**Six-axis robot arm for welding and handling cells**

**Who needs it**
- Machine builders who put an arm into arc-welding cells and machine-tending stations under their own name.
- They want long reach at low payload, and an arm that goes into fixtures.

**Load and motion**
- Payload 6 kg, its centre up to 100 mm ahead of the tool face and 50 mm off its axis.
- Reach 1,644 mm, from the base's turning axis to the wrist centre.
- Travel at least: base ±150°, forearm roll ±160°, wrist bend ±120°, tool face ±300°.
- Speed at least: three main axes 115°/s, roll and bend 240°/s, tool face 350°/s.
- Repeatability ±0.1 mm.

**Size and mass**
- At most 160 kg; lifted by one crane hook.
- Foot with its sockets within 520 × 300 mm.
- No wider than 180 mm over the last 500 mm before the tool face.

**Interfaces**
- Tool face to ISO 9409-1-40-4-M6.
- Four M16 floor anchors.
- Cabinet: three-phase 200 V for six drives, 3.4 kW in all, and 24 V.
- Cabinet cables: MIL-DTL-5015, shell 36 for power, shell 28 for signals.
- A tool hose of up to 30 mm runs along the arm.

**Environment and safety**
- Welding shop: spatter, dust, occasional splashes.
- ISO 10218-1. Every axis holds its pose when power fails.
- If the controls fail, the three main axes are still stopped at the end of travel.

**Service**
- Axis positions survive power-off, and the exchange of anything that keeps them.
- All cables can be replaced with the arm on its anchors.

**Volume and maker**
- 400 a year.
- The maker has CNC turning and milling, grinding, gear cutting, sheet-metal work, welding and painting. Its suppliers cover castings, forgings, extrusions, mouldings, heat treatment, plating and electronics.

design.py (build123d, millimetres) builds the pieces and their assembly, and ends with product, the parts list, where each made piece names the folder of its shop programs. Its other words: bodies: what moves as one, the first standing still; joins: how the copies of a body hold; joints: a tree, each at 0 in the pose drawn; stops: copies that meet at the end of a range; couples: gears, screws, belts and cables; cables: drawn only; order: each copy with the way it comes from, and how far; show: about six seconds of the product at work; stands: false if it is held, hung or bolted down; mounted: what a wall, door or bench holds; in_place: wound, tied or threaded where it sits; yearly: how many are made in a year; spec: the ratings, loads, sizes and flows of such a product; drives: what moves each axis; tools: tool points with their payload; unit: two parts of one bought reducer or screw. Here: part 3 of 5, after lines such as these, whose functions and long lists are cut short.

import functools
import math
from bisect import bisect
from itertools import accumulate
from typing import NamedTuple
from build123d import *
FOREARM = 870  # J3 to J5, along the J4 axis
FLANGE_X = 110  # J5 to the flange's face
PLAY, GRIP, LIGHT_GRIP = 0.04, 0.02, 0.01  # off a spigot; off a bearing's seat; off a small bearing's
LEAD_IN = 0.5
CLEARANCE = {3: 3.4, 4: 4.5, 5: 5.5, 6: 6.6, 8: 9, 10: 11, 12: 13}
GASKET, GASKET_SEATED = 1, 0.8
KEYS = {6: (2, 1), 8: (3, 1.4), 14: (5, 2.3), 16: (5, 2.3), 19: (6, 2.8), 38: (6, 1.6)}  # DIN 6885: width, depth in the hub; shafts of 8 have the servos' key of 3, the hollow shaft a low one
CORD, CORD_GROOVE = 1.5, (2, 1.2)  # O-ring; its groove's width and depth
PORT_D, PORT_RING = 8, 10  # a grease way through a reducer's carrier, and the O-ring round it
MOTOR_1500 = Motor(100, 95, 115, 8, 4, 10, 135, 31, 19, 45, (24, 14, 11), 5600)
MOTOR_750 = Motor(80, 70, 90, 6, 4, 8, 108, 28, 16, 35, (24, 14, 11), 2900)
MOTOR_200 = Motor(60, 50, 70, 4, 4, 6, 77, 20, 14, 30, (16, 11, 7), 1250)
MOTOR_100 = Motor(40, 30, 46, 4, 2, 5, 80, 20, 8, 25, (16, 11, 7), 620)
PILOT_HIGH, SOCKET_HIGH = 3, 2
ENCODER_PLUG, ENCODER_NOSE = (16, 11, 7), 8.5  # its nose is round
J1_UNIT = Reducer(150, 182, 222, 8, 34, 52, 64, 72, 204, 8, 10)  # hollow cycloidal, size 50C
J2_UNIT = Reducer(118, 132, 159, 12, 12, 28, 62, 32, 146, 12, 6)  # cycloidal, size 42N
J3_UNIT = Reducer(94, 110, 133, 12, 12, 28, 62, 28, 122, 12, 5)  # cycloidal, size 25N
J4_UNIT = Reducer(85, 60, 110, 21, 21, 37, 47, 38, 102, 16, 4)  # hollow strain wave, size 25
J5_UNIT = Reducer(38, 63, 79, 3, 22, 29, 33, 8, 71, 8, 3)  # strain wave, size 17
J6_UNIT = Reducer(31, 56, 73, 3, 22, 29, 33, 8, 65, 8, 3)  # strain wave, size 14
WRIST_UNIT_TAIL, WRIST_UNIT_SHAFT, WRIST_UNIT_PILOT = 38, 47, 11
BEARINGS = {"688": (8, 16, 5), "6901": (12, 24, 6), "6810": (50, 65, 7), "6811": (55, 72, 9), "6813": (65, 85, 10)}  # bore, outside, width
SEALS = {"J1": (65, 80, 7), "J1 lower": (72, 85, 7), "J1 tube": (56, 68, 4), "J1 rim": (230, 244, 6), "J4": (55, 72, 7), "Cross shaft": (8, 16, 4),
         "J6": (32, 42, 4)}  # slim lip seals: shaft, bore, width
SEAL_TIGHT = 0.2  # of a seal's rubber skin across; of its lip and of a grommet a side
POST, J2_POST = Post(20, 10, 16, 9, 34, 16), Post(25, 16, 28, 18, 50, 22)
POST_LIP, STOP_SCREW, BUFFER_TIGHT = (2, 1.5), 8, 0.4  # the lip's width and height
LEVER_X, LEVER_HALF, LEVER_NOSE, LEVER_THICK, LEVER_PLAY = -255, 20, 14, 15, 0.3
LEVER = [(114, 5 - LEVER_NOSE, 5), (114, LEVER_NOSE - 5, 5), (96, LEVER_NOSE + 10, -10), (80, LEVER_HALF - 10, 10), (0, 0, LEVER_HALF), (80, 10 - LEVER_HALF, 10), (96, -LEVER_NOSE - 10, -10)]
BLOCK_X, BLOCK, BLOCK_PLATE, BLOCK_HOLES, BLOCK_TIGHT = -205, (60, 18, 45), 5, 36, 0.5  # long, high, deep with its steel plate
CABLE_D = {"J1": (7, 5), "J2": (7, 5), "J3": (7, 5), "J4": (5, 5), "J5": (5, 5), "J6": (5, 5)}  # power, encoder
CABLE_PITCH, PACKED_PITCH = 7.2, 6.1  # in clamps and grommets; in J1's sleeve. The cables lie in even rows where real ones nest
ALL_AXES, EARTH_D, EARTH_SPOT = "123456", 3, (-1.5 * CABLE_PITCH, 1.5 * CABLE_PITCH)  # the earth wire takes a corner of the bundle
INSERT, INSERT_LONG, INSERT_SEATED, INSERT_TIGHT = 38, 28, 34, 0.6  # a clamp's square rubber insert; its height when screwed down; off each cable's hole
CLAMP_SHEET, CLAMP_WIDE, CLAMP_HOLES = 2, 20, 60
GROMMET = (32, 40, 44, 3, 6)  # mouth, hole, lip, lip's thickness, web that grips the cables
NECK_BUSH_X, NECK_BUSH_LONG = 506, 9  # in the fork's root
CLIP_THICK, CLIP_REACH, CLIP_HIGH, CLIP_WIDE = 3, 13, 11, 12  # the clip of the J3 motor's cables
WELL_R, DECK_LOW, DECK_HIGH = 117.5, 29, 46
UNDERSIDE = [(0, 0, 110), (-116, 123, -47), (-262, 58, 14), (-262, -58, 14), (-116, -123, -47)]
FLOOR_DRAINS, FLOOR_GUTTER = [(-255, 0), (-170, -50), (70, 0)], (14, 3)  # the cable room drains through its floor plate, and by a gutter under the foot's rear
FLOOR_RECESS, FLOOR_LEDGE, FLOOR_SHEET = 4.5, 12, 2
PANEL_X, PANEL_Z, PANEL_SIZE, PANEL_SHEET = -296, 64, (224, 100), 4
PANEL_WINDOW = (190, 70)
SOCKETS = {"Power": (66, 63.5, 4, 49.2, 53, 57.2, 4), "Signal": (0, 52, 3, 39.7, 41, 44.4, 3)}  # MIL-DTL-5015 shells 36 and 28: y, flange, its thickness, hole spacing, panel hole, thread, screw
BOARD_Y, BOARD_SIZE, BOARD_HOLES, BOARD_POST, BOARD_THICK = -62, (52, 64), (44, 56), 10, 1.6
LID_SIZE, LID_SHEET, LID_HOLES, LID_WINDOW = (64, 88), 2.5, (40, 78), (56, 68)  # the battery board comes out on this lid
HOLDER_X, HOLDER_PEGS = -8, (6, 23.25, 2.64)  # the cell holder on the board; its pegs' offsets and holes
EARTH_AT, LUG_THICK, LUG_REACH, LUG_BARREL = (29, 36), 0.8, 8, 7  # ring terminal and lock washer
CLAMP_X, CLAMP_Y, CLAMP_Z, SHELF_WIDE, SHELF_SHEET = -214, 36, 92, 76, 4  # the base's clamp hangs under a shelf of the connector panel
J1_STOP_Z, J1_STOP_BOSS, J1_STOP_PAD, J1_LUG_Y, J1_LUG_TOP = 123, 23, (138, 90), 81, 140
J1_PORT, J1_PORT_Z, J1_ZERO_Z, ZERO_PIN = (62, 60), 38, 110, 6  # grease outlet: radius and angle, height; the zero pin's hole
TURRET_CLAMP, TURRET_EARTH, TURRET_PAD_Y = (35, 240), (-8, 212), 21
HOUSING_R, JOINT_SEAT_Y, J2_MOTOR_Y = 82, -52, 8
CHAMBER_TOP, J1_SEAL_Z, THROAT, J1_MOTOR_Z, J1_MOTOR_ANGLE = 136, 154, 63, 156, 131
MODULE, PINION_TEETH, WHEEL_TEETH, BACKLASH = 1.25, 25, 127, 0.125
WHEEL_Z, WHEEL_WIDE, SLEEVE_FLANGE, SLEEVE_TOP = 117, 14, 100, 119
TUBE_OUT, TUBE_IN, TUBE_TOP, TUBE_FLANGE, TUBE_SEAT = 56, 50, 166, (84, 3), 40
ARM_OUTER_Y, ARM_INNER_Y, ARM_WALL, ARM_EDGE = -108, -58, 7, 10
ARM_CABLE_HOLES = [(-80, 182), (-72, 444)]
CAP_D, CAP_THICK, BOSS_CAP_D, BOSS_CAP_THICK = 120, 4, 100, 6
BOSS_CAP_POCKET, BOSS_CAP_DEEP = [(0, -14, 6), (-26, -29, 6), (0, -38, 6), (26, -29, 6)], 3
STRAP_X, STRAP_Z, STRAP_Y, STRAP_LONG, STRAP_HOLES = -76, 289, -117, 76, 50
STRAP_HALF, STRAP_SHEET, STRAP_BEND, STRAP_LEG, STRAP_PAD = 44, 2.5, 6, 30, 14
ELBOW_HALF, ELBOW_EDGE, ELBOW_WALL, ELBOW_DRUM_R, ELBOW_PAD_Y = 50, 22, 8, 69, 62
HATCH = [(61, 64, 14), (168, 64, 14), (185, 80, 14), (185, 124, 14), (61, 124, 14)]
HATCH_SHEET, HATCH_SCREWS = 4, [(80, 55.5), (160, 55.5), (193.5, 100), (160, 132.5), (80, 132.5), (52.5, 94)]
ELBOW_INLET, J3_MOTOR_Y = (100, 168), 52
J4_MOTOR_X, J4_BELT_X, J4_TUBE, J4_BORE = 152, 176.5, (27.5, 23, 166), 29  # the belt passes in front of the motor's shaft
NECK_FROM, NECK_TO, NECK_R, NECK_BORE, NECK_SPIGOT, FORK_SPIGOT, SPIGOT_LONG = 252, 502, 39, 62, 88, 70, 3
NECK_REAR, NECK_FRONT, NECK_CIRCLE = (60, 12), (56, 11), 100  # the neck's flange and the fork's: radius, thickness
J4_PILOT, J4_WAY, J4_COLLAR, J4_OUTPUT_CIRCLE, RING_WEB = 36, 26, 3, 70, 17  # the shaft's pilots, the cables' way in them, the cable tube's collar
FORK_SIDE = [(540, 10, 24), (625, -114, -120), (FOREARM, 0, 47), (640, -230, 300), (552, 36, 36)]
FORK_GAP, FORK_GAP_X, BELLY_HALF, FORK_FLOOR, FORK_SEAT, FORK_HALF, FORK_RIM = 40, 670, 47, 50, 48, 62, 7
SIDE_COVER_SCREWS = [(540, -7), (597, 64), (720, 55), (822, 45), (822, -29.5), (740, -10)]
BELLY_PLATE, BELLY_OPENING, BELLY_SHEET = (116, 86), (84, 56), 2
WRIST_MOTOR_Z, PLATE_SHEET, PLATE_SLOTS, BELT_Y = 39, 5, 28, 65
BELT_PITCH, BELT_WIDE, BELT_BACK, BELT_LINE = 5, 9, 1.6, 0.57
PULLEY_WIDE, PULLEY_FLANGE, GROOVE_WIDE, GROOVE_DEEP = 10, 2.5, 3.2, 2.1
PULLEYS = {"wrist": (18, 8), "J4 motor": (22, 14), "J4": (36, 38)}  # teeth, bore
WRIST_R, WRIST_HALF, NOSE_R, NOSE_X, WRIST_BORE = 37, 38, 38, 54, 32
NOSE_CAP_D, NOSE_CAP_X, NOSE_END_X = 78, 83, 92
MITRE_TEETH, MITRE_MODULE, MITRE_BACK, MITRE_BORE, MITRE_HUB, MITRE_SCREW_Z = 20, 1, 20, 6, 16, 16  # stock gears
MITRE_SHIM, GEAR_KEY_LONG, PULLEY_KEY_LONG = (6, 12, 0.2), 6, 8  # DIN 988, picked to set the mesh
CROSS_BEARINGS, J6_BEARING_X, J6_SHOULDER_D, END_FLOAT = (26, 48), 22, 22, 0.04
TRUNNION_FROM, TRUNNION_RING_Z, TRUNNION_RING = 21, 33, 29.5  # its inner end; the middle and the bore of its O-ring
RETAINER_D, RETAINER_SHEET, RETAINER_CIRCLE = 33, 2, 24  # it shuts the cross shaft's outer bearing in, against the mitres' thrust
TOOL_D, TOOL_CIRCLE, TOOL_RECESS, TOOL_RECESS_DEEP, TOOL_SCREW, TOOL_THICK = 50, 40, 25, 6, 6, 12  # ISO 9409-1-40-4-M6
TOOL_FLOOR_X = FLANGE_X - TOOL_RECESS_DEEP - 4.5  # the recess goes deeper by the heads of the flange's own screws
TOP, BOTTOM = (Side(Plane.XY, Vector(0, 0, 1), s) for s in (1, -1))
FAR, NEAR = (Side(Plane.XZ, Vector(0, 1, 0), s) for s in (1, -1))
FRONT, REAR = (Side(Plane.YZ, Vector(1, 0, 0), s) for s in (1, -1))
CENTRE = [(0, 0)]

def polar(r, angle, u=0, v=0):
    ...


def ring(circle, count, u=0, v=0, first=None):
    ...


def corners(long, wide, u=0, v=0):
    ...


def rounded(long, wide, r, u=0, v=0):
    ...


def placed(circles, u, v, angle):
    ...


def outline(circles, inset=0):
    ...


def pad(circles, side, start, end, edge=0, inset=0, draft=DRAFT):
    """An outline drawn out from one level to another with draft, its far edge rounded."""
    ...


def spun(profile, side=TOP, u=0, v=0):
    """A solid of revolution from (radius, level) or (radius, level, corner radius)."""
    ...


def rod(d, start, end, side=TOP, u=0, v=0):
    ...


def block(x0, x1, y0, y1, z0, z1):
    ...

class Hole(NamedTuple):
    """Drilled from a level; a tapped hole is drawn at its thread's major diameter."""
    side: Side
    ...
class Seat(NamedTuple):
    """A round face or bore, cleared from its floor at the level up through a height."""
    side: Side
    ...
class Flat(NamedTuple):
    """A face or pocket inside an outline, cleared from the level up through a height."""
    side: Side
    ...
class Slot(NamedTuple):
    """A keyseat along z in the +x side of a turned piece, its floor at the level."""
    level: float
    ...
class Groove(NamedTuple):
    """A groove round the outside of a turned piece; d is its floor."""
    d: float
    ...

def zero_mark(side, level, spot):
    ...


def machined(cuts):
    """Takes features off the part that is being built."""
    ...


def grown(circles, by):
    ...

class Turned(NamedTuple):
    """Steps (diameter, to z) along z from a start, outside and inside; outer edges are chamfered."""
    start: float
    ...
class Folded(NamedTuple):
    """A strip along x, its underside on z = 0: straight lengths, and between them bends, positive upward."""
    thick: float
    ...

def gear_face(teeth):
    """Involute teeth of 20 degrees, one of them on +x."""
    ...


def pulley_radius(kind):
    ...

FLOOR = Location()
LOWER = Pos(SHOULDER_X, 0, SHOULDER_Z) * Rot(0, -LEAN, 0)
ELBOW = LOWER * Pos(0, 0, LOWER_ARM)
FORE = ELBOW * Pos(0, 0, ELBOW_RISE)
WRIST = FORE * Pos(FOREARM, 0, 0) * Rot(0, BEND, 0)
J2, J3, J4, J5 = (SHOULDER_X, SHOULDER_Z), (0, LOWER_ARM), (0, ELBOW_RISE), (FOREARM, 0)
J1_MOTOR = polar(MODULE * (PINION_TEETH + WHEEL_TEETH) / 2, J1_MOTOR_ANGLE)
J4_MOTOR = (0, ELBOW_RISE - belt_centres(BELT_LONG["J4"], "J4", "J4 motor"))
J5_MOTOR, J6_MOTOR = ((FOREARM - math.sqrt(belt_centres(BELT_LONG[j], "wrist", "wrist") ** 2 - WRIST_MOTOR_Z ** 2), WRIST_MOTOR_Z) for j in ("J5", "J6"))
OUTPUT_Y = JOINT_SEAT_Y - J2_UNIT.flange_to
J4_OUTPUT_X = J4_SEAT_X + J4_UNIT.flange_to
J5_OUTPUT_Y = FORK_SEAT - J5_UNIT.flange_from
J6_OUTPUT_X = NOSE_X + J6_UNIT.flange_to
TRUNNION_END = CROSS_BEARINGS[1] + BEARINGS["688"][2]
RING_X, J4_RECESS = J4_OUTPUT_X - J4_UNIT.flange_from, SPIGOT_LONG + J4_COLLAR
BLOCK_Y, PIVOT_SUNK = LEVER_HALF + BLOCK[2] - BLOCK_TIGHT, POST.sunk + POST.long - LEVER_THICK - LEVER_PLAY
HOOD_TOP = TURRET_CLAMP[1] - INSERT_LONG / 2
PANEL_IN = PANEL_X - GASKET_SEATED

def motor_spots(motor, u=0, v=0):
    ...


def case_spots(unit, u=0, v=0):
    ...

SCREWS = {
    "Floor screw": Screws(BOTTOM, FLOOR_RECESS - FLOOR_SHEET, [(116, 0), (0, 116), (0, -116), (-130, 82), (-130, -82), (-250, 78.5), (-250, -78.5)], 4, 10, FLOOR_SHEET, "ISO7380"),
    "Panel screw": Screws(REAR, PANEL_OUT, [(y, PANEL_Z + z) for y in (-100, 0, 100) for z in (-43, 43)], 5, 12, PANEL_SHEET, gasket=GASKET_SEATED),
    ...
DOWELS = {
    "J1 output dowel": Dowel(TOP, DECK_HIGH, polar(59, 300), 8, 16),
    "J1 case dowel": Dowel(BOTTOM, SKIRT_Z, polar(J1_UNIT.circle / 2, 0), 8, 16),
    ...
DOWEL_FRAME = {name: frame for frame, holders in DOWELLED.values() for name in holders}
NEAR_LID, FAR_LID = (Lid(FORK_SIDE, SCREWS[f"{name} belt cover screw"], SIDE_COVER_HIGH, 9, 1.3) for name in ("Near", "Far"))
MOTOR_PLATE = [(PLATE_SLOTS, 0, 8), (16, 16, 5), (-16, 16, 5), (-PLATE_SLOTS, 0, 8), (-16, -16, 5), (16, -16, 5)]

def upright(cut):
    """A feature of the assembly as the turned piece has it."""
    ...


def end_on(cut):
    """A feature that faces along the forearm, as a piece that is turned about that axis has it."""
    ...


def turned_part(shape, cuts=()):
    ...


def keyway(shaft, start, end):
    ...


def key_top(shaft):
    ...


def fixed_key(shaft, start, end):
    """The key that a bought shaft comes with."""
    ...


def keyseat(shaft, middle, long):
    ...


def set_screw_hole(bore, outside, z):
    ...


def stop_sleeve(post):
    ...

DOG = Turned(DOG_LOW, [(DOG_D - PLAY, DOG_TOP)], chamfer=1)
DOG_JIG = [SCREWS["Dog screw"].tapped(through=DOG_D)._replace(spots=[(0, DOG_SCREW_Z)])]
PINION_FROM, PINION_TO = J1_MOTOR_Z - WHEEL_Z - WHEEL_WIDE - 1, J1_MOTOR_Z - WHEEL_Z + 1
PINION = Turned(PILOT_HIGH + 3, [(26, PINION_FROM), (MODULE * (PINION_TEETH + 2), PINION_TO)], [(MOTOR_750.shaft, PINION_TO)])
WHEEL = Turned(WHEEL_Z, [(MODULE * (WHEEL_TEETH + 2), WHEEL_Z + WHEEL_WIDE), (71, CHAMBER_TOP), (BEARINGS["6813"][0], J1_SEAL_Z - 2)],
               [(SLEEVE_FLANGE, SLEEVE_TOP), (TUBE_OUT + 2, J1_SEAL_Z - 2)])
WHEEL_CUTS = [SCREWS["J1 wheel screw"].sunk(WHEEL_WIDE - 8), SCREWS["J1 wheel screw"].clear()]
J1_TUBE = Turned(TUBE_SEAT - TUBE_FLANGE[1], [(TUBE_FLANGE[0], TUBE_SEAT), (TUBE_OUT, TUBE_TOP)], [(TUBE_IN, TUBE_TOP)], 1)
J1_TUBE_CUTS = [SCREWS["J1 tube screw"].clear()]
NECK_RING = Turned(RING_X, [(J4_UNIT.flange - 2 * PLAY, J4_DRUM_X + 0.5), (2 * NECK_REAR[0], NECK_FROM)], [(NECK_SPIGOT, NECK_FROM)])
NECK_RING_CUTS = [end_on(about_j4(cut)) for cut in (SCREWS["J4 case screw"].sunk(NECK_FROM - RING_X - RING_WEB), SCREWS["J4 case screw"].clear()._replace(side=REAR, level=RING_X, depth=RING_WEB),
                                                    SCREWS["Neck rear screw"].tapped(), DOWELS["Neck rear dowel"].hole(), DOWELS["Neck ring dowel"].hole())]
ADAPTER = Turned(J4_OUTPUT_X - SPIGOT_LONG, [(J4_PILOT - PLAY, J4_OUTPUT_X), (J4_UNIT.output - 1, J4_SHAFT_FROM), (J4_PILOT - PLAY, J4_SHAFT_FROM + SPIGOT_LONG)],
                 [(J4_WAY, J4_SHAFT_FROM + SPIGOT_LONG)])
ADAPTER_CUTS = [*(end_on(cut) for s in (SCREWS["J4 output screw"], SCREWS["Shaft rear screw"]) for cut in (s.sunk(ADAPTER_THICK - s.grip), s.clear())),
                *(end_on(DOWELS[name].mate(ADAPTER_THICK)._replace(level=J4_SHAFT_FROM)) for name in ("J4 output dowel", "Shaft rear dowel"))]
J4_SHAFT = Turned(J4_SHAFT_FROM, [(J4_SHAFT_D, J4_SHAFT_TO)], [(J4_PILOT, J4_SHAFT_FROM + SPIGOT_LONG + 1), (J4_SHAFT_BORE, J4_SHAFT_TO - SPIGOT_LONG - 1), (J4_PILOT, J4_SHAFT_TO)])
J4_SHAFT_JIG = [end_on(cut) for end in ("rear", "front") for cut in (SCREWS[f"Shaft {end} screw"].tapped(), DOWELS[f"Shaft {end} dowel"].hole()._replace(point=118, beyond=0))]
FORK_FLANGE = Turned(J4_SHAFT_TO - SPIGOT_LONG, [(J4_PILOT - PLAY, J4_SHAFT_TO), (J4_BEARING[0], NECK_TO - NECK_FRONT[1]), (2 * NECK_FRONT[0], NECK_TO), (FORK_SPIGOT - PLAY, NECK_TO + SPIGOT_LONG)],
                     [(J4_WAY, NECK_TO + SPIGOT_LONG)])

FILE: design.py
FORK_FLANGE_CUTS = [end_on(cut) for cut in (SCREWS["Shaft front screw"].sunk(NECK_TO + SPIGOT_LONG - SCREWS["Shaft front screw"].level), SCREWS["Shaft front screw"].clear(),
                                            SCREWS["Neck front screw"].clear()._replace(side=FRONT, level=NECK_TO), DOWELS["Neck front dowel"].mate(NECK_FRONT[1]),
                                            DOWELS["Shaft front dowel"].hole()._replace(side=REAR))]
FORK_FLANGE_JIG = [zero_mark(FAR, NECK_FRONT[0], (0, NECK_TO - NECK_FRONT[1] + 3))]
J4_GUIDE = Turned(J4_TUBE[2], [(J4_TUBE[0], J4_OUTPUT_X - J4_RECESS), (J4_PILOT - 0.2, ADAPTER.start)], [(J4_TUBE[1], ADAPTER.start)], 0.7)
SMALL, LARGE = BEARINGS["688"], BEARINGS["6810"]
TRUNNION = Turned(TRUNNION_FROM, [(WRIST_BORE - PLAY, WRIST_HALF), (LARGE[0], FORK_FLOOR), (LARGE[0] + 4, TRUNNION_END)],
                  [(SMALL[1] - LIGHT_GRIP, CROSS_BEARINGS[0] + SMALL[2]), (SMALL[1] - 3, CROSS_BEARINGS[1]), (SMALL[1] - LIGHT_GRIP, TRUNNION_END)], 0.4)
TRUNNION_GROOVE = Groove(WRIST_BORE - 2 * CORD_GROOVE[1], TRUNNION_RING_Z, *CORD_GROOVE)
TRUNNION_CUTS = [upright(SCREWS["Trunnion screw"].clear()), upright(SCREWS["Retainer screw"].tapped())]
PULLEY_SPACER = Turned(TRUNNION_END, [(SMALL[0] + 2.5, BELT_Y - PULLEY_WIDE / 2)], [(SMALL[0] + 0.1, BELT_Y - PULLEY_WIDE / 2)], 0.2)
PULLEY_OUT = BELT_Y + PULLEY_WIDE / 2 + PULLEY_FLANGE
MITRE_SHOULDER = MITRE_BACK + MITRE_SHIM[2]
GEAR_KEYSEAT, PULLEY_KEYSEAT = keyseat(MITRE_BORE, MITRE_SCREW_Z, GEAR_KEY_LONG), keyseat(SMALL[0], BELT_Y, PULLEY_KEY_LONG)
CROSS_SHAFT = Turned(9, [(MITRE_BORE - 0.01, MITRE_SHOULDER), (SMALL[0], CROSS_BEARINGS[0] + SMALL[2]), (SMALL[0] + 2, CROSS_BEARINGS[1]), (SMALL[0], PULLEY_OUT)], chamfer=0.3)
CROSS_SHAFT_CUTS = [GEAR_KEYSEAT, PULLEY_KEYSEAT]
J6_BEARING, J6_TAIL_X, J6_INPUT_X = BEARINGS["6901"], J6_OUTPUT_X - J6_UNIT.length, J6_OUTPUT_X - WRIST_UNIT_SHAFT
J6_SHAFT = Turned(9, [(MITRE_BORE - 0.01, MITRE_SHOULDER), (J6_BEARING[0] + 3, J6_BEARING_X), (J6_BEARING[0] + LIGHT_GRIP, J6_BEARING_X + J6_BEARING[2] + 1), (J6_BEARING[0] - 0.8, J6_TAIL_X - 1)],
                  [(0, J6_INPUT_X - 1), (J6_UNIT.bore, J6_TAIL_X - 1)], 0.3)
J6_SHAFT_CUTS = [GEAR_KEYSEAT, Slot(J6_UNIT.bore / 2 - 1, KEYS[J6_UNIT.bore][0], J6_INPUT_X, J6_TAIL_X + 2, 4)]  # the reducer's key slides into the open slot
J6_SPACER = Turned(J6_BEARING_X + J6_BEARING[2], [(J6_BEARING[1] - 0.2, J6_BEARING_X + 8.5), (J6_BEARING[1] + 3.8, J6_TAIL_X - END_FLOAT)], [(J6_BEARING[1] - 4, J6_TAIL_X - END_FLOAT)], 0.3)
J6_SEAL_X = NOSE_END_X - 5
NOSE_CAP = Turned(NOSE_X + 0.5, [(NOSE_CAP_D, NOSE_CAP_X), (54, NOSE_END_X)],
                  [(J6_UNIT.flange + 0.4, J6_OUTPUT_X - J6_UNIT.flange_from), (J6_UNIT.body, J6_OUTPUT_X - 2), (SEALS["J6"][0] + 4, J6_SEAL_X), (SEALS["J6"][1], NOSE_END_X)], 0.7)
NOSE_CAP_CUTS = [upright(SCREWS["J6 case screw"].sunk(NOSE_CAP_X - SCREWS["J6 case screw"].level)),
                 upright(SCREWS["J6 case screw"].clear()._replace(depth=SCREWS["J6 case screw"].level - NOSE_CAP.inside[0][1]))]
NOSE_CAP_JIG = [zero_mark(FAR, NOSE_CAP.outside[1][0] / 2, (0, NOSE_END_X - 3))]
TOOL_FLANGE = Turned(J6_OUTPUT_X - 3, [(WRIST_UNIT_PILOT - PLAY, J6_OUTPUT_X), (SEALS["J6"][0], FLANGE_X - TOOL_THICK), (TOOL_D - 0.02, FLANGE_X)],
                     [(0, TOOL_FLOOR_X), (TOOL_RECESS, FLANGE_X)])

TOOL_FLANGE_CUTS = [upright(SCREWS["J6 output screw"].clear()), Hole(TOP, FLANGE_X, ring(TOOL_CIRCLE, 4), TOOL_SCREW, TOOL_THICK, "tap"),
                    Hole(TOP, FLANGE_X, [(0, TOOL_CIRCLE / 2)], 6, TOOL_THICK, "ream"), DOWELS["J6 output dowel"].hole()._replace(side=BOTTOM)]
TOOL_FLANGE_JIG = [zero_mark(FAR, TOOL_D / 2, (0, FLANGE_X - TOOL_THICK + 2.5))]


def make_stop_sleeve():
    return turned_part(stop_sleeve(POST))


def make_j2_stop_sleeve():
    return turned_part(stop_sleeve(J2_POST))


def make_stop_dog():
    return turned_part(DOG, DOG_JIG)


def make_j1_pinion():
    with BuildPart() as pinion:
        revolve(PINION.face(), Axis.Z)
        add(rod(50, PINION_FROM - 1, PINION_TO + 1).cut(Solid.extrude(Pos(0, 0, PINION_FROM - 1) * gear_face(PINION_TEETH), (0, 0, 30))), mode=Mode.SUBTRACT)
        add(keyway(MOTOR_750.shaft, 0, PINION_TO), mode=Mode.SUBTRACT)
    return pinion.part


def make_j1_wheel():
    with BuildPart() as wheel:
        revolve(WHEEL.face(), Axis.Z)
        extrude(Pos(0, 0, WHEEL_Z) * gear_face(WHEEL_TEETH), 50, dir=(0, 0, 1), mode=Mode.INTERSECT)
        machined(WHEEL_CUTS)
    return wheel.part


def make_j1_cable_tube():
    return turned_part(J1_TUBE, J1_TUBE_CUTS)


def make_j4_adapter():
    return turned_part(ADAPTER, ADAPTER_CUTS)


def make_neck_ring():
    return turned_part(NECK_RING, NECK_RING_CUTS)


def make_j4_shaft():
    return turned_part(J4_SHAFT, J4_SHAFT_JIG)


def make_fork_flange():
    return turned_part(FORK_FLANGE, FORK_FLANGE_CUTS + FORK_FLANGE_JIG)


def make_j4_cable_tube():
    return turned_part(J4_GUIDE)


def make_trunnion():
    return turned_part(TRUNNION, [TRUNNION_GROOVE, *TRUNNION_CUTS])


def make_pulley_spacer():
    return turned_part(PULLEY_SPACER)


def make_cross_shaft():
    return turned_part(CROSS_SHAFT, CROSS_SHAFT_CUTS)


def make_j6_shaft():
    return turned_part(J6_SHAFT, J6_SHAFT_CUTS)


def make_j6_spacer():
    return turned_part(J6_SPACER)


def make_nose_cap():
    return turned_part(NOSE_CAP, NOSE_CAP_CUTS + NOSE_CAP_JIG)


def make_tool_flange():
    return turned_part(TOOL_FLANGE, TOOL_FLANGE_CUTS + TOOL_FLANGE_JIG)


PULLEY_LONG, PULLEY_SCREW_Z = PULLEY_FLANGE + PULLEY_WIDE, PULLEY_FLANGE + PULLEY_WIDE / 2


def pulley_blank(kind):
    across = round(2 * pulley_radius(kind), 2)
    return Turned(0, [(round(across + 4), PULLEY_FLANGE), (across, PULLEY_LONG)], [(PULLEYS[kind][1], PULLEY_LONG)], 0.3)


def pulley_groove(kind):
    floor = pulley_radius(kind) - GROOVE_DEEP + GROOVE_WIDE / 2
    return [(floor, 0, GROOVE_WIDE / 2), (floor + 3, 0, GROOVE_WIDE / 2 + 0.4)]


def pulley_jig(kind):
    return [set_screw_hole(PULLEYS[kind][1], pulley_radius(kind) - GROOVE_DEEP, PULLEY_SCREW_Z)._replace(over=GROOVE_DEEP)]


def pulley(kind):
    with BuildPart() as wheel:
        revolve(pulley_blank(kind).face(), Axis.Z)
        with BuildSketch(Plane.XY.offset(PULLEY_FLANGE)):
            with PolarLocations(0, PULLEYS[kind][0]):
                add(outline(pulley_groove(kind)))
        extrude(amount=PULLEY_WIDE, mode=Mode.SUBTRACT)
        add(keyway(PULLEYS[kind][1], 0, PULLEY_LONG), mode=Mode.SUBTRACT)
        machined(pulley_jig(kind))
    return wheel.part


def make_wrist_pulley():
    return pulley("wrist")


def make_j4_motor_pulley():
    return pulley("J4 motor")


def make_j4_pulley():
    return pulley("J4")


# ================================================================ sheet pieces, each lying on its own z = 0
class Sheet(NamedTuple):
    circles: list
    thick: float
    windows: list = ()  # cut by the laser
    drilled: list = ()


def round_holes(spots, d):
    return [[(u, v, d / 2)] for u, v in spots]


def screw_holes(name):
    return round_holes(SCREWS[name].spots, CLEARANCE[SCREWS[name].size])


def sheet_taps(spots, size, thick):
    return Hole(TOP, thick, spots, size, thick, "tap")


def sheet_sinks(name, thick, u=0, v=0):
    return SCREWS[name].clear()._replace(side=TOP, level=thick, spots=[(a - u, b - v) for a, b in SCREWS[name].spots])


def sheet_part(sheet, cuts=()):
    with BuildPart() as plate:
        with BuildSketch():
            add(outline(sheet.circles))
            for window in sheet.windows:
                add(outline(window), mode=Mode.SUBTRACT)
        extrude(amount=sheet.thick)
        machined([*sheet.drilled, *cuts])
    return plate.part


POST_D, SLOT_TRAVEL = 4.2, 1.5
FLOOR_PLATE = Sheet(grown(UNDERSIDE, FLOOR_LEDGE), FLOOR_SHEET, screw_holes("Floor screw") + round_holes(FLOOR_DRAINS, 6))
PANEL = Sheet(rounded(*PANEL_SIZE, 9, 0, PANEL_Z), PANEL_SHEET, [*screw_holes("Panel screw"), *([(s[0], PANEL_Z, s[4] / 2)] for s in SOCKETS.values()), rounded(*LID_WINDOW, 3, BOARD_Y, PANEL_Z)],
              [sheet_taps(SCREWS[name].spots, SCREWS[name].size, PANEL_SHEET) for name in ("Power socket screw", "Socket screw", "Lid screw", "Earth screw")])
BATTERY_LID = Sheet(rounded(*LID_SIZE, 6, BOARD_Y, PANEL_Z), LID_SHEET, screw_holes("Lid screw"), [Hole(TOP, LID_SHEET, SCREWS["Board screw"].spots, POST_D, LID_SHEET)])
PANEL_GASKET = Sheet(PANEL.circles, GASKET, [rounded(*PANEL_WINDOW, 10, 0, PANEL_Z), *screw_holes("Panel screw")])
LID_GASKET = Sheet(BATTERY_LID.circles, GASKET, [PANEL.windows[-1], *BATTERY_LID.windows])
SHELF_LONG = CLAMP_X + CLAMP_WIDE / 2 + 2 - PANEL_IN
SHELF = Sheet(rounded(SHELF_LONG, SHELF_WIDE, 2, PANEL_IN + SHELF_LONG / 2, CLAMP_Y), SHELF_SHEET, drilled=[sheet_taps(SCREWS["Clamp screw"].spots, 4, SHELF_SHEET)])
STOP_LEVER = Sheet(LEVER, LEVER_THICK, round_holes(CENTRE, POST.across + LEVER_PLAY))
PINION_WASHER = Sheet([(0, 0, 11)], 4, drilled=[sheet_sinks("J1 pinion screw", 4, *J1_MOTOR)._replace(depth=4)])
RETAINER = Sheet([(0, 0, RETAINER_D / 2)], RETAINER_SHEET, round_holes(CENTRE, SMALL[1] - 3) + screw_holes("Retainer screw"))
SHOULDER_CAP = Sheet([(0, 0, CAP_D / 2)], CAP_THICK, drilled=[sheet_sinks("Shoulder cap screw", CAP_THICK)])
BOSS_CAP = Sheet([(0, 0, BOSS_CAP_D / 2)], BOSS_CAP_THICK, drilled=[sheet_sinks("Boss cap screw", BOSS_CAP_THICK, *J3)])
BOSS_CAP_CUTS = [Flat(TOP, BOSS_CAP_THICK - BOSS_CAP_DEEP, placed(BOSS_CAP_POCKET, 0, 0, a), BOSS_CAP_DEEP) for a in (0, 120, 240)]
HATCH_PLATE = Sheet(HATCH, HATCH_SHEET, screw_holes("Hatch screw") + screw_holes("Clip screw") + [[(u, v - SLOT_TRAVEL, CLEARANCE[5] / 2), (u, v + SLOT_TRAVEL, CLEARANCE[5] / 2)] for u, v in SCREWS["Bracket screw"].spots])
WRIST_MOTOR_PLATE = Sheet(MOTOR_PLATE, PLATE_SHEET, round_holes(CENTRE, MOTOR_100.pilot + 0.2)
                          + [[(u - SLOT_TRAVEL, 0, CLEARANCE[4] / 2), (u + SLOT_TRAVEL, 0, CLEARANCE[4] / 2)] for u in (-PLATE_SLOTS, PLATE_SLOTS)],
                          [sheet_taps(motor_spots(MOTOR_100), MOTOR_100.screw, PLATE_SHEET)])
BELLY_COVER = Sheet(rounded(*BELLY_PLATE, 8), BELLY_SHEET, screw_holes("Belly screw"))
BELLY_GASKET = Sheet(BELLY_COVER.circles, GASKET, [rounded(*BELLY_OPENING, 10), *BELLY_COVER.windows])
BOARD = Sheet(rounded(*BOARD_SIZE, 2), BOARD_THICK, round_holes(corners(*BOARD_HOLES), 3.2) + round_holes([(HOLDER_X + s * HOLDER_PEGS[0], s * HOLDER_PEGS[1]) for s in (-1, 1)], HOLDER_PEGS[2]))

STRAP = Folded(STRAP_SHEET, STRAP_BEND, STRAP_LONG, [STRAP_LEG, 2 * (STRAP_HALF - STRAP_BEND), STRAP_LEG], [90, 90])
STRAP_WINDOWS = round_holes([(ARM_OUTER_Y - 1 - STRAP_Y, s * STRAP_HOLES / 2) for s in (-1, 1)], CLEARANCE[5])
CLAMP_LEG = INSERT_SEATED - 3 * CLAMP_SHEET
CLAMP = Folded(CLAMP_SHEET, CLAMP_SHEET, CLAMP_WIDE, [14, CLAMP_LEG, INSERT - 2 * CLAMP_SHEET, CLAMP_LEG, 14], [90, -90, -90, 90])
CLAMP_WINDOWS = round_holes([(CLAMP.runs()[-1][1].X / 2 + s * CLAMP_HOLES / 2, 0) for s in (-1, 1)], CLEARANCE[4])
BRACKET_PAST = MOTOR_200.frame / 2 + 2
BRACKET = Folded(5, 5, MOTOR_200.frame + 2, [BRACKET_PAST + ELBOW_PAD_Y - 10, 30], [90])
BRACKET_WINDOWS = round_holes([(BRACKET_PAST, 0)], MOTOR_200.pilot + 0.2)
BRACKET_JIG = [sheet_taps(motor_spots(MOTOR_200, BRACKET_PAST), MOTOR_200.screw, BRACKET.thick),
               Hole(FRONT, BRACKET_PAST + ELBOW_PAD_Y, [(v - J4_MOTOR[1], J4_MOTOR_X + BRACKET.thick - u) for u, v in SCREWS["Bracket screw"].spots], 5, BRACKET.thick, "tap")]


def folded_part(strip, windows, cuts=()):
    with BuildPart() as piece:
        extrude(strip.face(), strip.wide / 2, both=True)
        add([pad(w, TOP, -1, sum(strip.straights), draft=0) for w in windows], mode=Mode.SUBTRACT)
        machined(cuts)
    return piece.part


def make_floor_plate():
    return sheet_part(FLOOR_PLATE)


def make_connector_panel():
    return sheet_part(PANEL)


def make_battery_lid():
    return sheet_part(BATTERY_LID)


def make_panel_gasket():
    return sheet_part(PANEL_GASKET)


def make_lid_gasket():
    return sheet_part(LID_GASKET)


def make_clamp_shelf():
    return sheet_part(SHELF)


def make_stop_lever():
    return sheet_part(STOP_LEVER)


def make_pinion_washer():
    return sheet_part(PINION_WASHER)


def make_bearing_retainer():
    return sheet_part(RETAINER)


def make_shoulder_cap():
    return sheet_part(SHOULDER_CAP)


def make_boss_cap():
    return sheet_part(BOSS_CAP, BOSS_CAP_CUTS)


def make_elbow_hatch():
    return sheet_part(HATCH_PLATE)


def make_wrist_motor_plate():
    return sheet_part(WRIST_MOTOR_PLATE)


def make_belly_cover():
    return sheet_part(BELLY_COVER)


def make_belly_gasket():
    return sheet_part(BELLY_GASKET)


def make_belt_cover_gasket():
    with BuildPart() as gasket:
        with BuildSketch():
            add(outline(FORK_SIDE, NEAR_LID.inset))
            add(outline(FORK_SIDE, NEAR_LID.inset + 5), mode=Mode.SUBTRACT)
            with Locations(SIDE_COVER_SCREWS):
                Circle(5.4)
                Circle(CLEARANCE[4] / 2, mode=Mode.SUBTRACT)
        extrude(amount=GASKET)
    return gasket.part


def make_battery_board():
    return sheet_part(BOARD)


def make_hose_strap():
    return folded_part(STRAP, STRAP_WINDOWS)


def make_harness_clamp():
    return folded_part(CLAMP, CLAMP_WINDOWS)


def make_j4_bracket():
    return folded_part(BRACKET, BRACKET_WINDOWS, BRACKET_JIG)


# ================================================================ bought pieces
GAP, GEAR_GAP = 0.1, 1  # between the fixed and the turning part of a bought unit; round a loose input gear
HEADS = {"ISO4762": {3: (5.5, 3, 2.5), 4: (7, 4, 3), 5: (8.5, 5, 4), 6: (10, 6, 5), 8: (13, 8, 6), 10: (16, 10, 8), 12: (18, 12, 10)},
         "ISO7380": {4: (7.6, 2.2, 2.5), 5: (9.5, 2.75, 3), 8: (14, 4.4, 5)}, "ISO10642": {4: (8.96, 2.48, 2.5), 5: (11.2, 3.1, 3)},
         "ISO4026": {3: (3, 0, 1.5), 6: (6, 0, 3), 8: (8, 0, 4), 12: (12, 0, 6)}}  # across, high, key


@functools.cache
def make_screw(standard, size, length):
    across, high, key = HEADS[standard][size]
    r, head = size / 2, across / 2
    crown = {"ISO4762": [(r, 0), (head, 0), (head, 0.9 * high), (0.9 * head, high)], "ISO10642": [(r, -high), (head, 0)], "ISO4026": [(r, 0)],
             "ISO7380": [(r, 0), (head, 0), (head, 0.15 * high), (0.8 * head, 0.6 * high), (0.42 * head, high)]}[standard]
    top = crown[-1][1]
    with BuildPart() as screw:
        add(spun([(0, -length), (0.76 * r, -length), (r, 0.24 * r - length), *crown, (0, top)]))
        with BuildSketch(Plane.XY.offset(top)):
            RegularPolygon(key / 2, 6, major_radius=False)
        extrude(amount=-0.55 * (high or size), mode=Mode.SUBTRACT)
    return screw.part


def plug_places(motor):
    """The power and the encoder socket, on the motor's +x side; small plugs lie across it, large ones along it."""
    x, long, wide = motor.frame / 2 + SOCKET_HIGH, *motor.plug[:2]
    if motor.frame < 80:
        return [Plane((x, 0, z - motor.body), x_dir=(0, 1, 0), z_dir=(1, 0, 0)).location for z in (wide + 14, 7.5)]
    return [Plane((x, y, z - motor.body), x_dir=(0, 0, 1), z_dir=(1, 0, 0)).location for y, z in ((11, long + 14), (-11, 15))]


def plug_nose(size, tight=0):
    """Keyed by its cut corner."""
    x, y = size[0] / 2 - 3 + tight, size[1] / 2 - 2 + tight
    return Solid.extrude(Face(Wire.make_polygon([(-x, -y), (x, -y), (x, y - 2), (x - 2, y), (-x, y)])), (0, 0, -4))


def encoder_nose(tight=0):
    """Keyed by its flat."""
    r = ENCODER_NOSE / 2 + tight
    return rod(2 * r, 0, -4) - block(r - 1, r + 1, -r, r, -5, 1)


def make_plug(size, nose):
    with BuildPart() as plug:
        Box(*size, align=(Align.CENTER, Align.CENTER, Align.MIN))
        chamfer(plug.faces().sort_by(Axis.Z)[-1].edges(), 0.8)
        add(nose)
    return plug.part


def rotor_body(motor, gap=0):
    shaft, core, tail = motor.shaft / 2 + 2 * (motor.frame >= 80) + gap, 0.24 * motor.frame + gap, 14 - motor.body
    front = -motor.flange - 8 + gap
    return spun([(0, tail - 10 - gap), (shaft, tail - 10 - gap), (shaft, tail - gap), (core, tail - gap), (core, front), (shaft, front), (shaft, PILOT_HIGH + 3), (0, PILOT_HIGH + 3)])


def led_in(d, start, end):
    """A spigot, chamfered at its end."""
    return spun([(0, start), (d / 2, start), (d / 2, end - math.copysign(LEAD_IN, end - start)), (d / 2 - LEAD_IN, end), (0, end)])


def make_motor(motor):
    head = HEADS["ISO4762"][motor.screw][0]
    with BuildPart() as case:
        with BuildSketch():
            RectangleRounded(motor.frame, motor.frame, motor.frame / 12)
            with Locations(motor_spots(motor)):
                Circle(CLEARANCE[motor.screw] / 2, mode=Mode.SUBTRACT)
        extrude(amount=-motor.flange)
        with BuildSketch(Plane.XY.offset(-motor.flange)) as frame:
            Rectangle(motor.frame, motor.frame)
            chamfer(frame.vertices(), 0.2 * motor.frame)
            with Locations(ring(motor.circle, 4)):
                Circle(head / 2 + 1.2, mode=Mode.SUBTRACT)
        extrude(amount=motor.flange - motor.body)
        r, end = 0.33 * motor.frame, -motor.body - motor.cap
        add(spun([(0, -motor.body), (r, -motor.body), (r, end, 4), (0, end)]))
        add(led_in(motor.pilot - PLAY, 0, PILOT_HIGH))
        long, wide, _ = motor.plug
        add([block(-long / 2, long / 2, -wide / 2, wide / 2, -SOCKET_HIGH - 1, 0).moved(p) for p in plug_places(motor)])
        add([rotor_body(motor, GAP), *(nose.moved(p) for nose, p in zip((plug_nose(motor.plug), encoder_nose()), plug_places(motor)))], mode=Mode.SUBTRACT)
    return case.part


GEAR_MOTORS = {"J2": MOTOR_1500, "J3": MOTOR_750}
SHAFT_END_TAPS = {motor: [Hole(TOP, motor.reach, CENTRE, size, deep, "tap", False)] for motor, size, deep in ((MOTOR_750, 5, 12), (MOTOR_1500, 6, 16))}  # DIN 332 D


def make_rotor(motor):
    r = motor.shaft / 2
    with BuildPart() as rotor:
        add(rotor_body(motor))
        add(spun([(0, 0), (r, 0), (r, motor.reach - 0.5), (r - 0.5, motor.reach), (0, motor.reach)]))
        add(fixed_key(motor.shaft, 10, motor.reach - 2))
        machined(SHAFT_END_TAPS.get(motor))
    return rotor.part


def output_taps(name, u=0, v=0):
    """An output's tapped holes, in the unit's own frame."""
    tapped = SCREWS[name].tapped()
    return tapped._replace(side=TOP, level=0, spots=[(a - u, b - v) for a, b in tapped.spots])


def unit_output_body(unit, deep, gap=0):
    r = (unit.output - PLAY) / 2 + gap
    a, b = -unit.nose - 4 + gap, -unit.nose - 10 - gap
    return spun([(0, 0), (r - 0.5, 0), (r, -0.5), (r, a), (r + 4, a), (r + 4, b), (r, b), (r, -deep - gap), (0, -deep - gap)])


def unit_input_body(unit, front, back, cam, gap=0):
    r, (across, a, b) = unit.bore / 2 + gap, cam
    return spun([(0, gap - front), (r, gap - front), (r, gap - a), (across / 2 + gap, gap - a), (across / 2 + gap, -b - gap), (r, -b - gap), (r, -back), (0, -back)])


def input_gear_body(unit, inside, gap=0):
    """The loose input gear of a solid cycloidal reducer: a hub, and a pinion that slides into mesh from the motor's side."""
    hub, (across, tip, neck) = unit.bore / 2 + gap, inside.cam
    r = across / 2 + gap
    return spun([(0, gap - tip), (r - 1, gap - tip), (r, gap - tip - 1), (r, gap - neck), (hub - 1, gap - neck), (hub, gap - neck - 1), (hub, -inside.input_to), (0, -inside.input_to)])


class Inside(NamedTuple):
    """How a reducer's three parts share its room; its teeth aren't drawn."""
    output_deep: float
    input_from: float
    input_to: float
    cam: tuple
    bore: float = 0


INSIDES = {
    "J1": Inside(J1_UNIT.length, 1, SLEEVE_TOP - DECK_HIGH, (88, 44, 58), TUBE_OUT + 2),
    "J2": Inside(J2_UNIT.length, 14, J2_MOTOR_Y - PILOT_HIGH - 3 - OUTPUT_Y, (22, 14, 32)),
    "J3": Inside(J3_UNIT.length, 14, J3_MOTOR_Y - PILOT_HIGH - 3 - OUTPUT_Y, (20, 14, 32)),
    "J4": Inside(33, J4_RECESS + 2, J4_OUTPUT_X - J4_BELT_X + PULLEY_WIDE / 2, (62, 20, 31), J4_BORE),
    "J5": Inside(22, 12, WRIST_UNIT_SHAFT, (30, 14, 20)),
    "J6": Inside(22, 12, WRIST_UNIT_SHAFT, (24, 14, 20)),
}
UNITS = {"J1": J1_UNIT, "J2": J2_UNIT, "J3": J3_UNIT, "J4": J4_UNIT, "J5": J5_UNIT, "J6": J6_UNIT}
WRIST_UNITS = ("J5", "J6")
OUTPUT_TAPS = {j: output_taps(f"{j} output screw", *(J3 if j == "J3" else (0, 0))) for j in UNITS}
LOWER_SEAL_DEEP = SEALS["J1 lower"][2] + 1
SLEEVE_TAPS = Hole(BOTTOM, DECK_HIGH - SLEEVE_TOP, SCREWS["J1 wheel screw"].spots, 5, 8, "tap")


def own_spot(name, part_place):
    """Where a dowel lies in the frame of a reducer's part."""
    return tuple((part_place.inverse() * DOWEL_FRAME[name] * DOWELS[name].place()).position)[:2]


def make_unit_case(joint):
    unit, inside, dowel = UNITS[joint], INSIDES[joint], f"{joint} case dowel"
    thick = unit.flange_to - unit.flange_from
    with BuildPart() as case:
        add(led_in(unit.flange - PLAY, -unit.flange_from, -unit.flange_to))
        add(led_in(unit.body - PLAY, -unit.flange_to + 1, -unit.nose) if joint in WRIST_UNITS else led_in(unit.body - PLAY, -unit.nose, -unit.length))
        if joint in WRIST_UNITS:
            add(led_in(WRIST_UNIT_TAIL - PLAY, -unit.flange_to, -unit.length))
        add([unit_output_body(unit, inside.output_deep, GAP), rod(unit.bore + 2 * GAP, 0, -unit.length)], mode=Mode.SUBTRACT)
        machined([Hole(TOP, -unit.flange_from, case_spots(unit), CLEARANCE[unit.screw], thick), Hole(TOP, -unit.flange_from, [own_spot(dowel, CASES[joint])], DOWELS[dowel].d, thick, "ream")])
    return case.part


def make_unit_output(joint):
    unit, inside, dowel = UNITS[joint], INSIDES[joint], f"{joint} output dowel"
    with BuildPart() as output:
        add(unit_output_body(unit, inside.output_deep))
        add(input_gear_body(unit, inside, GEAR_GAP) if joint in GEAR_MOTORS else unit_input_body(unit, inside.input_from, inside.input_to, inside.cam, GAP), mode=Mode.SUBTRACT)
        if inside.bore or joint in WRIST_UNITS:
            add(rod(inside.bore or WRIST_UNIT_PILOT, 0, -9), mode=Mode.SUBTRACT)
        if joint == "J1":
            machined([Seat(TOP, -LOWER_SEAL_DEEP, CENTRE, SEALS["J1 lower"][1], LOWER_SEAL_DEEP, mouth=LOWER_SEAL_DEEP), Hole(TOP, 0, [polar(J1_PORT[0], -J1_PORT[1])], PORT_D, unit.length)])
        elif joint in GEAR_MOTORS:
            machined([Hole(TOP, 0, CENTRE, PORT_D, inside.input_from)])
        elif joint == "J4":
            machined([Seat(TOP, -J4_RECESS, CENTRE, J4_PILOT, J4_RECESS, mouth=J4_RECESS)])
        machined([OUTPUT_TAPS[joint], DOWELS[dowel].hole()._replace(side=TOP, level=0, spots=[own_spot(dowel, OUTPUTS[joint])])])
    return output.part


def make_unit_input(joint):
    unit, inside = UNITS[joint], INSIDES[joint]
    end = -inside.input_to
    with BuildPart() as shaft:
        add(unit_input_body(unit, inside.input_from, inside.input_to, inside.cam))
        if joint == "J1":
            add(rod(SLEEVE_FLANGE - PLAY, end, end + SLEEVE_TAPS.depth))
            machined([SLEEVE_TAPS])
        else:
            add(fixed_key(unit.bore, end + 2, end + 11))
        if inside.bore:
            add(rod(inside.bore, 0, end), mode=Mode.SUBTRACT)
    return shaft.part


def make_input_gear(joint):
    inside, motor, bolt = INSIDES[joint], GEAR_MOTORS[joint], SCREWS[f"{joint} gear screw"]
    end, deep = -inside.input_to, motor.reach - PILOT_HIGH - 2
    bolt = bolt._replace(side=TOP, level=OUTPUT_Y - bolt.level, spots=CENTRE)
    with BuildPart() as gear:
        add(input_gear_body(UNITS[joint], inside))
        machined([Seat(BOTTOM, end + deep, CENTRE, motor.shaft, deep, mouth=deep), bolt.sunk(-bolt.level), bolt.clear()])
        add(keyway(motor.shaft, end, end + deep), mode=Mode.SUBTRACT)
    return gear.part


def make_mitre_gear():
    """Its apex at the origin, its hub toward +z, a tooth on +x."""
    pitch, m, lean = MITRE_TEETH * MITRE_MODULE / 2, MITRE_MODULE, math.sqrt(0.5)
    flank = [(-1.25, 0.9), (-0.5, 0.86), (0, 0.74), (0.5, 0.55), (1, 0.3)]  # height over the pitch cone, half thickness, in modules
    tooth = [(h, -t) for h, t in flank] + [(h, t) for h, t in flank[::-1]]
    rim = [polar((pitch + h * m * lean) / (pitch - h * m * lean), 360 * k / MITRE_TEETH + math.degrees(t * m / (pitch + h * m * lean))) for k in range(MITRE_TEETH) for h, t in tooth]
    toe, heel = 0.7 * pitch, pitch + 2
    with BuildPart() as gear:
        add(Solid.make_loft([Wire.make_polygon([(x * z, y * z, z) for x, y in rim]) for z in (toe - 1, heel)], ruled=True))
        add(spun([(0, toe + 1), (toe - 1, toe + 1), (toe + 0.9, toe - 0.9), (pitch + 1.5, toe - 0.9), (pitch + 1.5, pitch - 1.5), (pitch - 2, heel), (0, heel)]), mode=Mode.INTERSECT)
        add(rod(MITRE_HUB, heel, MITRE_BACK))
        add([rod(MITRE_BORE, 0, MITRE_BACK), keyway(MITRE_BORE, 0, MITRE_BACK)], mode=Mode.SUBTRACT)
        machined([MITRE_TAP])
    return gear.part


MITRE_TAP = set_screw_hole(MITRE_BORE, MITRE_HUB / 2, MITRE_SCREW_Z)


def make_key(seat):
    with BuildPart() as key:
        add(seat.solids())
    return key.part


def make_dowel(name):
    return turned_part(Turned(0, [(DOWELS[name].d, DOWELS[name].length)], chamfer=0.3))


def make_belt(first, second, apart):
    """Its back; the first pulley lies at the origin, the second on +x."""
    wheels = [(0, 0, pulley_radius(first)), (apart, 0, pulley_radius(second))]
    with BuildPart() as belt:
        with BuildSketch():
            add(outline(wheels, -BELT_BACK))
            add(outline(wheels), mode=Mode.SUBTRACT)
        extrude(amount=BELT_WIDE / 2, both=True)
    return belt.part


def make_bearing_ring(name, outer):
    bore, across, wide = BEARINGS[name]
    race = bore + 0.32 * (across - bore)
    return turned_part(Turned(0, [(across if outer else race, wide)], [(race + 0.4 if outer else bore, wide)], 0.3))


def make_seal(joint):
    shaft, bore, wide = SEALS[joint]
    r, middle, skin = shaft / 2 - SEAL_TIGHT, (shaft + bore) / 4, (bore + SEAL_TIGHT) / 2
    return spun([(r + 1, 0), (skin, 0), (skin, wide), (skin - 1.2, wide), (skin - 1.2, 1.5), (middle - 0.5, 1.5), (r + 1.4, wide - 1), (r, wide - 1), (r, wide - 2)])


def make_o_ring(bore):
    return Solid.make_torus((bore + CORD) / 2, CORD / 2)


def make_ring(bore, outside, long):
    with BuildPart() as piece:
        with BuildSketch():
            Circle(outside / 2)
            Circle(bore / 2, mode=Mode.SUBTRACT)
        extrude(amount=long)
    return piece.part

def cable_spot(axes, axis, layer, pitch=CABLE_PITCH):
    """Where a cable lies in a bundle; layer 0 is the power cables, 1 the encoders'. In the whole harness those of J1 and J2 lie above and below the rest, which makes it round."""
    if axes == ALL_AXES and axis in "12":
        return (0.5 - layer) * pitch, (1.5 if axis == "1" else -1.5) * pitch
    row = "3456" if axes == ALL_AXES else axes
    return (row.index(axis) - (len(row) - 1) / 2) * pitch, (0.5 - layer) * pitch


def cable_holes(axes, long, tight=0):
    return [Hole(TOP, long, [cable_spot(axes, axis, layer)], CABLE_D[f"J{axis}"][layer] - tight, long) for axis in axes for layer in (0, 1)]


def make_grommet(axes, wall):
    mouth, hole, lip, thick, web = GROMMET
    half = [(0, (wall - web) / 2), (mouth / 2, (wall - web) / 2), (mouth / 2, -thick, 1), (lip / 2, -thick, 1.5), (lip / 2, 0), (hole / 2 + SEAL_TIGHT, 0)]
    with BuildPart() as grommet:
        add(spun(half + [(r, wall - z, *corner) for r, z, *corner in half[::-1]]))
        machined(cable_holes(axes, wall))
    return grommet.part


def make_neck_bush():
    with BuildPart() as bush:
        Cylinder(NECK_BORE / 2 + 1, NECK_BUSH_LONG, align=(Align.CENTER, Align.CENTER, Align.MIN))
        machined(cable_holes("56", NECK_BUSH_LONG))
    return bush.part


def make_clamp_insert():
    """At its free size."""
    with BuildPart() as insert:
        with BuildSketch():
            RectangleRounded(INSERT, INSERT, 3)
        extrude(amount=INSERT_LONG)
        machined([*cable_holes(ALL_AXES, INSERT_LONG, INSERT_TIGHT), Hole(TOP, INSERT_LONG, [EARTH_SPOT], EARTH_D - INSERT_TIGHT, INSERT_LONG)])
    return insert.part


BLOCK_TAPS = Hole(BOTTOM, 0, ring(BLOCK_HOLES, 2, first=0), 5, BLOCK_PLATE + 1, "tap", False)


def make_buffer_block():
    """Its steel plate lies on z = 0, and is drawn in one with it"""
    with BuildPart() as buffer:
        with BuildSketch():
            RectangleRounded(*BLOCK[:2], 2)
        extrude(amount=BLOCK[2])
        machined([BLOCK_TAPS])
    return buffer.part


def make_buffer_ring(post):
    return make_ring(post.across - BUFFER_TIGHT, post.ring, post.long)


def make_cable_clip():
    """Its screw at the origin; the two cables run along y."""
    with BuildPart() as clip:
        add(pad(rounded(CLIP_REACH + 6, CLIP_WIDE, 3, CLIP_REACH / 2 - 3), TOP, 0, CLIP_THICK, draft=0))
        add(pad(rounded(2 * CABLE_PITCH + 3, CLIP_HIGH, 3, CLIP_REACH, CLIP_HIGH / 2), FAR, -CLIP_WIDE / 2, CLIP_WIDE / 2, draft=0))
        machined([Hole(TOP, CLIP_THICK, CENTRE, CLEARANCE[4], CLIP_THICK),
                  *(Hole(FAR, CLIP_WIDE / 2, [(CLIP_REACH + cable_spot("3", "3", layer)[1], CLIP_HIGH / 2)], CABLE_D["J3"][layer], CLIP_WIDE) for layer in (0, 1))])
    return clip.part


def make_socket(name):
    _, flange, thick, spacing, hole, thread, screw = SOCKETS[name]
    with BuildPart() as socket:
        with BuildSketch():
            RectangleRounded(flange, flange, 4)
            with Locations(corners(spacing, spacing)):
                Circle(CLEARANCE[screw] / 2, mode=Mode.SUBTRACT)
        extrude(amount=thick)
        add([rod(thread, thick, 21), rod(hole - 1, 0, -16)])
        add(rod(thread - 7, 7, 21).cut(block(-1.5, 1.5, thread / 2 - 5.5, thread / 2, 0, 22)), mode=Mode.SUBTRACT)
    return socket.part


def make_earth_lock_washer():
    with BuildPart() as washer:
        with BuildSketch():
            Circle(3.2)
            with PolarLocations(3.2, 8):
                Rectangle(1.5, 1.2)
            Circle(2.15, mode=Mode.SUBTRACT)
        extrude(amount=LUG_THICK)
    return washer.part


def make_earth_lug():
    with BuildPart() as lug:
        with BuildSketch():
            add(outline([(0, 0, 4), (LUG_REACH, 0, 2.5)]))
            Circle(2.15, mode=Mode.SUBTRACT)
        extrude(amount=LUG_THICK)
        add(rod(4.4, 0, LUG_BARREL, TOP, LUG_REACH))
    return lug.part


def make_board_post():
    return turned_part(Turned(0, [(POST_D, BOARD_POST)], [(3, BOARD_POST)], 0.1))


# ================================================================ assembly
J1_TURN = Rot(0, 0, J1_MOTOR_ANGLE)
MOTORS = {"J1": (MOTOR_750, BOTTOM.at(*J1_MOTOR, J1_MOTOR_Z)), "J2": (MOTOR_1500, NEAR.at(*J2, J2_MOTOR_Y, 180)),
          "J3": (MOTOR_750, ELBOW * NEAR.at(0, 0, J3_MOTOR_Y, -90)), "J4": (MOTOR_200, ELBOW * FRONT.at(*J4_MOTOR, J4_MOTOR_X, 90)),
          "J5": (MOTOR_100, FORE * FAR.at(*J5_MOTOR, FORK_SEAT, 90)), "J6": (MOTOR_100, FORE * NEAR.at(*J6_MOTOR, -FORK_SEAT, -90))}
ROTORS = {joint: place * Rot(0, 0, -J1_MOTOR_ANGLE * (joint == "J1")) for joint, (_, place) in MOTORS.items()}
ALONG_J4, ALONG_J6 = FORE * FRONT.at(0, 0, 0), WRIST * FRONT.at(0, 0, 0)
CROSS = WRIST * NEAR.at(0, 0, 0, 180 / MITRE_TEETH)
OUTPUTS = {"J1": BOTTOM.at(0, 0, DECK_HIGH), "J2": LOWER * NEAR.at(0, 0, OUTPUT_Y), "J3": LOWER * NEAR.at(*J3, OUTPUT_Y),
           "J4": ALONG_J4 * Pos(0, 0, J4_OUTPUT_X), "J5": WRIST * NEAR.at(0, 0, J5_OUTPUT_Y), "J6": ALONG_J6 * Pos(0, 0, J6_OUTPUT_X)}
CASES = {**OUTPUTS, "J2": NEAR.at(*J2, OUTPUT_Y), "J5": FORE * NEAR.at(*J5, J5_OUTPUT_Y)}
INPUTS = {**CASES, "J1": J1_TURN * CASES["J1"], "J2": CASES["J2"] * Rot(0, 0, 180), "J3": CASES["J3"] * Rot(0, 0, -90)}
MOTOR_PULLEY_Z = BELT_Y - PULLEY_SCREW_Z - FORK_SEAT
WRIST_PULLEYS = [ROTORS["J5"] * Pos(0, 0, MOTOR_PULLEY_Z), INPUTS["J5"] * Pos(0, 0, J5_OUTPUT_Y - PULLEY_OUT),
                 ROTORS["J6"] * Pos(0, 0, MOTOR_PULLEY_Z), CROSS * Pos(0, 0, PULLEY_OUT) * Rot(180, 0, 0)]
J4_MOTOR_PULLEY = ROTORS["J4"] * Pos(0, 0, J4_BELT_X - PULLEY_SCREW_Z - J4_MOTOR_X)
J4_PULLEY = ALONG_J4 * Pos(0, 0, J4_BELT_X + PULLEY_SCREW_Z) * Rot(180, 0, 0)


def on_key(place, shaft, z, length):
    """A set screw whose tip bears on a shaft's key."""
    return place * FRONT.at(0, z, key_top(shaft) + length)


MITRES = [CROSS, ALONG_J6]
PULLEY_SCREWS = [on_key(p, PULLEYS[kind][1], PULLEY_SCREW_Z, 5) for p, kind in (*((p, "wrist") for p in WRIST_PULLEYS), (J4_MOTOR_PULLEY, "J4 motor"), (J4_PULLEY, "J4"))]
GEAR_SCREWS = [on_key(p, MITRE_BORE, MITRE_SCREW_Z, 4) for p in MITRES]
ARM_GROMMETS = [LOWER * NEAR.at(*ARM_CABLE_HOLES[0], ARM_INNER_Y), LOWER * FAR.at(*ARM_CABLE_HOLES[1], ARM_INNER_Y - ARM_WALL)]
CLAMPS = [BOTTOM.at(CLAMP_X, CLAMP_Y, CLAMP_Z, 90), FAR.at(*TURRET_CLAMP, TURRET_PAD_Y)]
INSERTS = [FRONT.at(CLAMP_Y, CLAMP_Z - INSERT_SEATED / 2, CLAMP_X - INSERT_LONG / 2), TOP.at(TURRET_CLAMP[0], TURRET_PAD_Y + INSERT_SEATED / 2, HOOD_TOP)]
CLIP = ELBOW * FAR.at(*HATCH_SCREWS[0], ELBOW_PAD_Y + HATCH_SHEET, 180)
BLOCKS = [side.at(BLOCK_X, J1_STOP_Z + BLOCK[1] / 2, -side.sign * BLOCK_Y) for side in (FAR, NEAR)]
GASKET_SUNK = (GASKET - GASKET_SEATED) / 2
SUNK = CORD_GROOVE[1] / 2
PORTS = [TOP.at(*polar(*J1_PORT), DECK_HIGH - SUNK), *(LOWER * FAR.at(*centre, OUTPUT_Y - SUNK) for centre in ((0, 0), J3))]
SCREWED = {  # each body's frame and its screws
    "base": (FLOOR, ["Floor screw", "Panel screw", "Power socket screw", "Socket screw", "Lid screw", "Earth screw", "Board screw", "Clamp screw", "J1 tube screw", "J1 output screw",
                     "J1 stop screw", "Near buffer screw", "Far buffer screw", "J1 outlet plug", "Well plug"]),
    "turret": (FLOOR, ["J1 case screw", "J1 motor screw", "J1 grease plug", "Dress plug", "Near cover screw", "Far cover screw", "J2 case screw", "J2 motor screw", "J2 grease plug",
                       "Turret clamp screw", "Turret earth screw", "Hood screw", "Dog screw"]),
    "J1 rotor": (FLOOR, ["J1 pinion screw"]),
    "J1 input": (J1_TURN, ["J1 wheel screw"]),
    "J2 rotor": (FLOOR, ["J2 gear screw"]),
    "J3 rotor": (ELBOW, ["J3 gear screw"]),
    "lower arm": (LOWER, ["J2 output screw", "J2 outlet plug", "Shoulder cap screw", "Front strap screw", "Rear strap screw", "J3 output screw", "J3 outlet plug", "Boss cap screw",
                          "J2 stop screw", "Arm earth screw"]),
    "elbow": (ELBOW, ["J3 case screw", "J3 motor screw", "J3 grease plug", "Elbow cover screw", "Hatch screw", "Clip screw", "Bracket screw", "J4 motor screw", "J4 case screw",
                      "Neck rear screw", "J3 stop screw", "Eye plug"]),
    "forearm": (FORE, ["J4 output screw", "Shaft rear screw", "Shaft front screw", "Neck front screw", "Belly screw", "Near belt cover screw", "Far belt cover screw",
                       "Near plate screw", "Far plate screw", "J5 motor screw", "J6 motor screw", "J5 case screw"]),
    "wrist": (WRIST, ["J5 output screw", "Trunnion screw", "Retainer screw", "Wrist grease plug", "Wrist outlet plug", "J6 case screw"]),
    "flange": (WRIST, ["J6 output screw"]),
}
SCREW_FRAME = {name: frame for frame, names in SCREWED.values() for name in names}
WASHER_OF = {name: name.rsplit(" ", 1)[0] + " washer" for name, s in SCREWS.items() if s.washer}


def seats(*names, mouth=False):
    """The places of screws: where their heads or washers bear, or where their threads begin."""
    return [SCREW_FRAME[n] * SCREWS[n].side.at(u, v, SCREWS[n].mouth if mouth else SCREWS[n].level) for n in names for u, v in SCREWS[n].spots]


def screws(name):
    s = SCREWS[name]
    return [place * Pos(0, 0, s.lift) * make_screw(s.standard, s.size, s.length) for place in seats(name)]


def washers(name):
    return copies(seats(name), make_ring(*SCREWS[name].washer))


def dowel(name):
    return DOWEL_FRAME[name] * DOWELS[name].place() * make_dowel(name)


def copies(places, piece):
    return [place * piece for place in places]


def plugs(layer, *joints):
    """Layer 0 is the power plug, 1 the encoder's."""
    return [MOTORS[j][1] * plug_places(MOTORS[j][0])[layer] for j in joints]


def wrist_belt(side, motor):
    along = math.degrees(math.atan2(motor[1], motor[0] - FOREARM))
    return FORE * NEAR.at(*J5, side * BELT_Y, along) * make_belt("wrist", "wrist", math.dist(motor, J5))
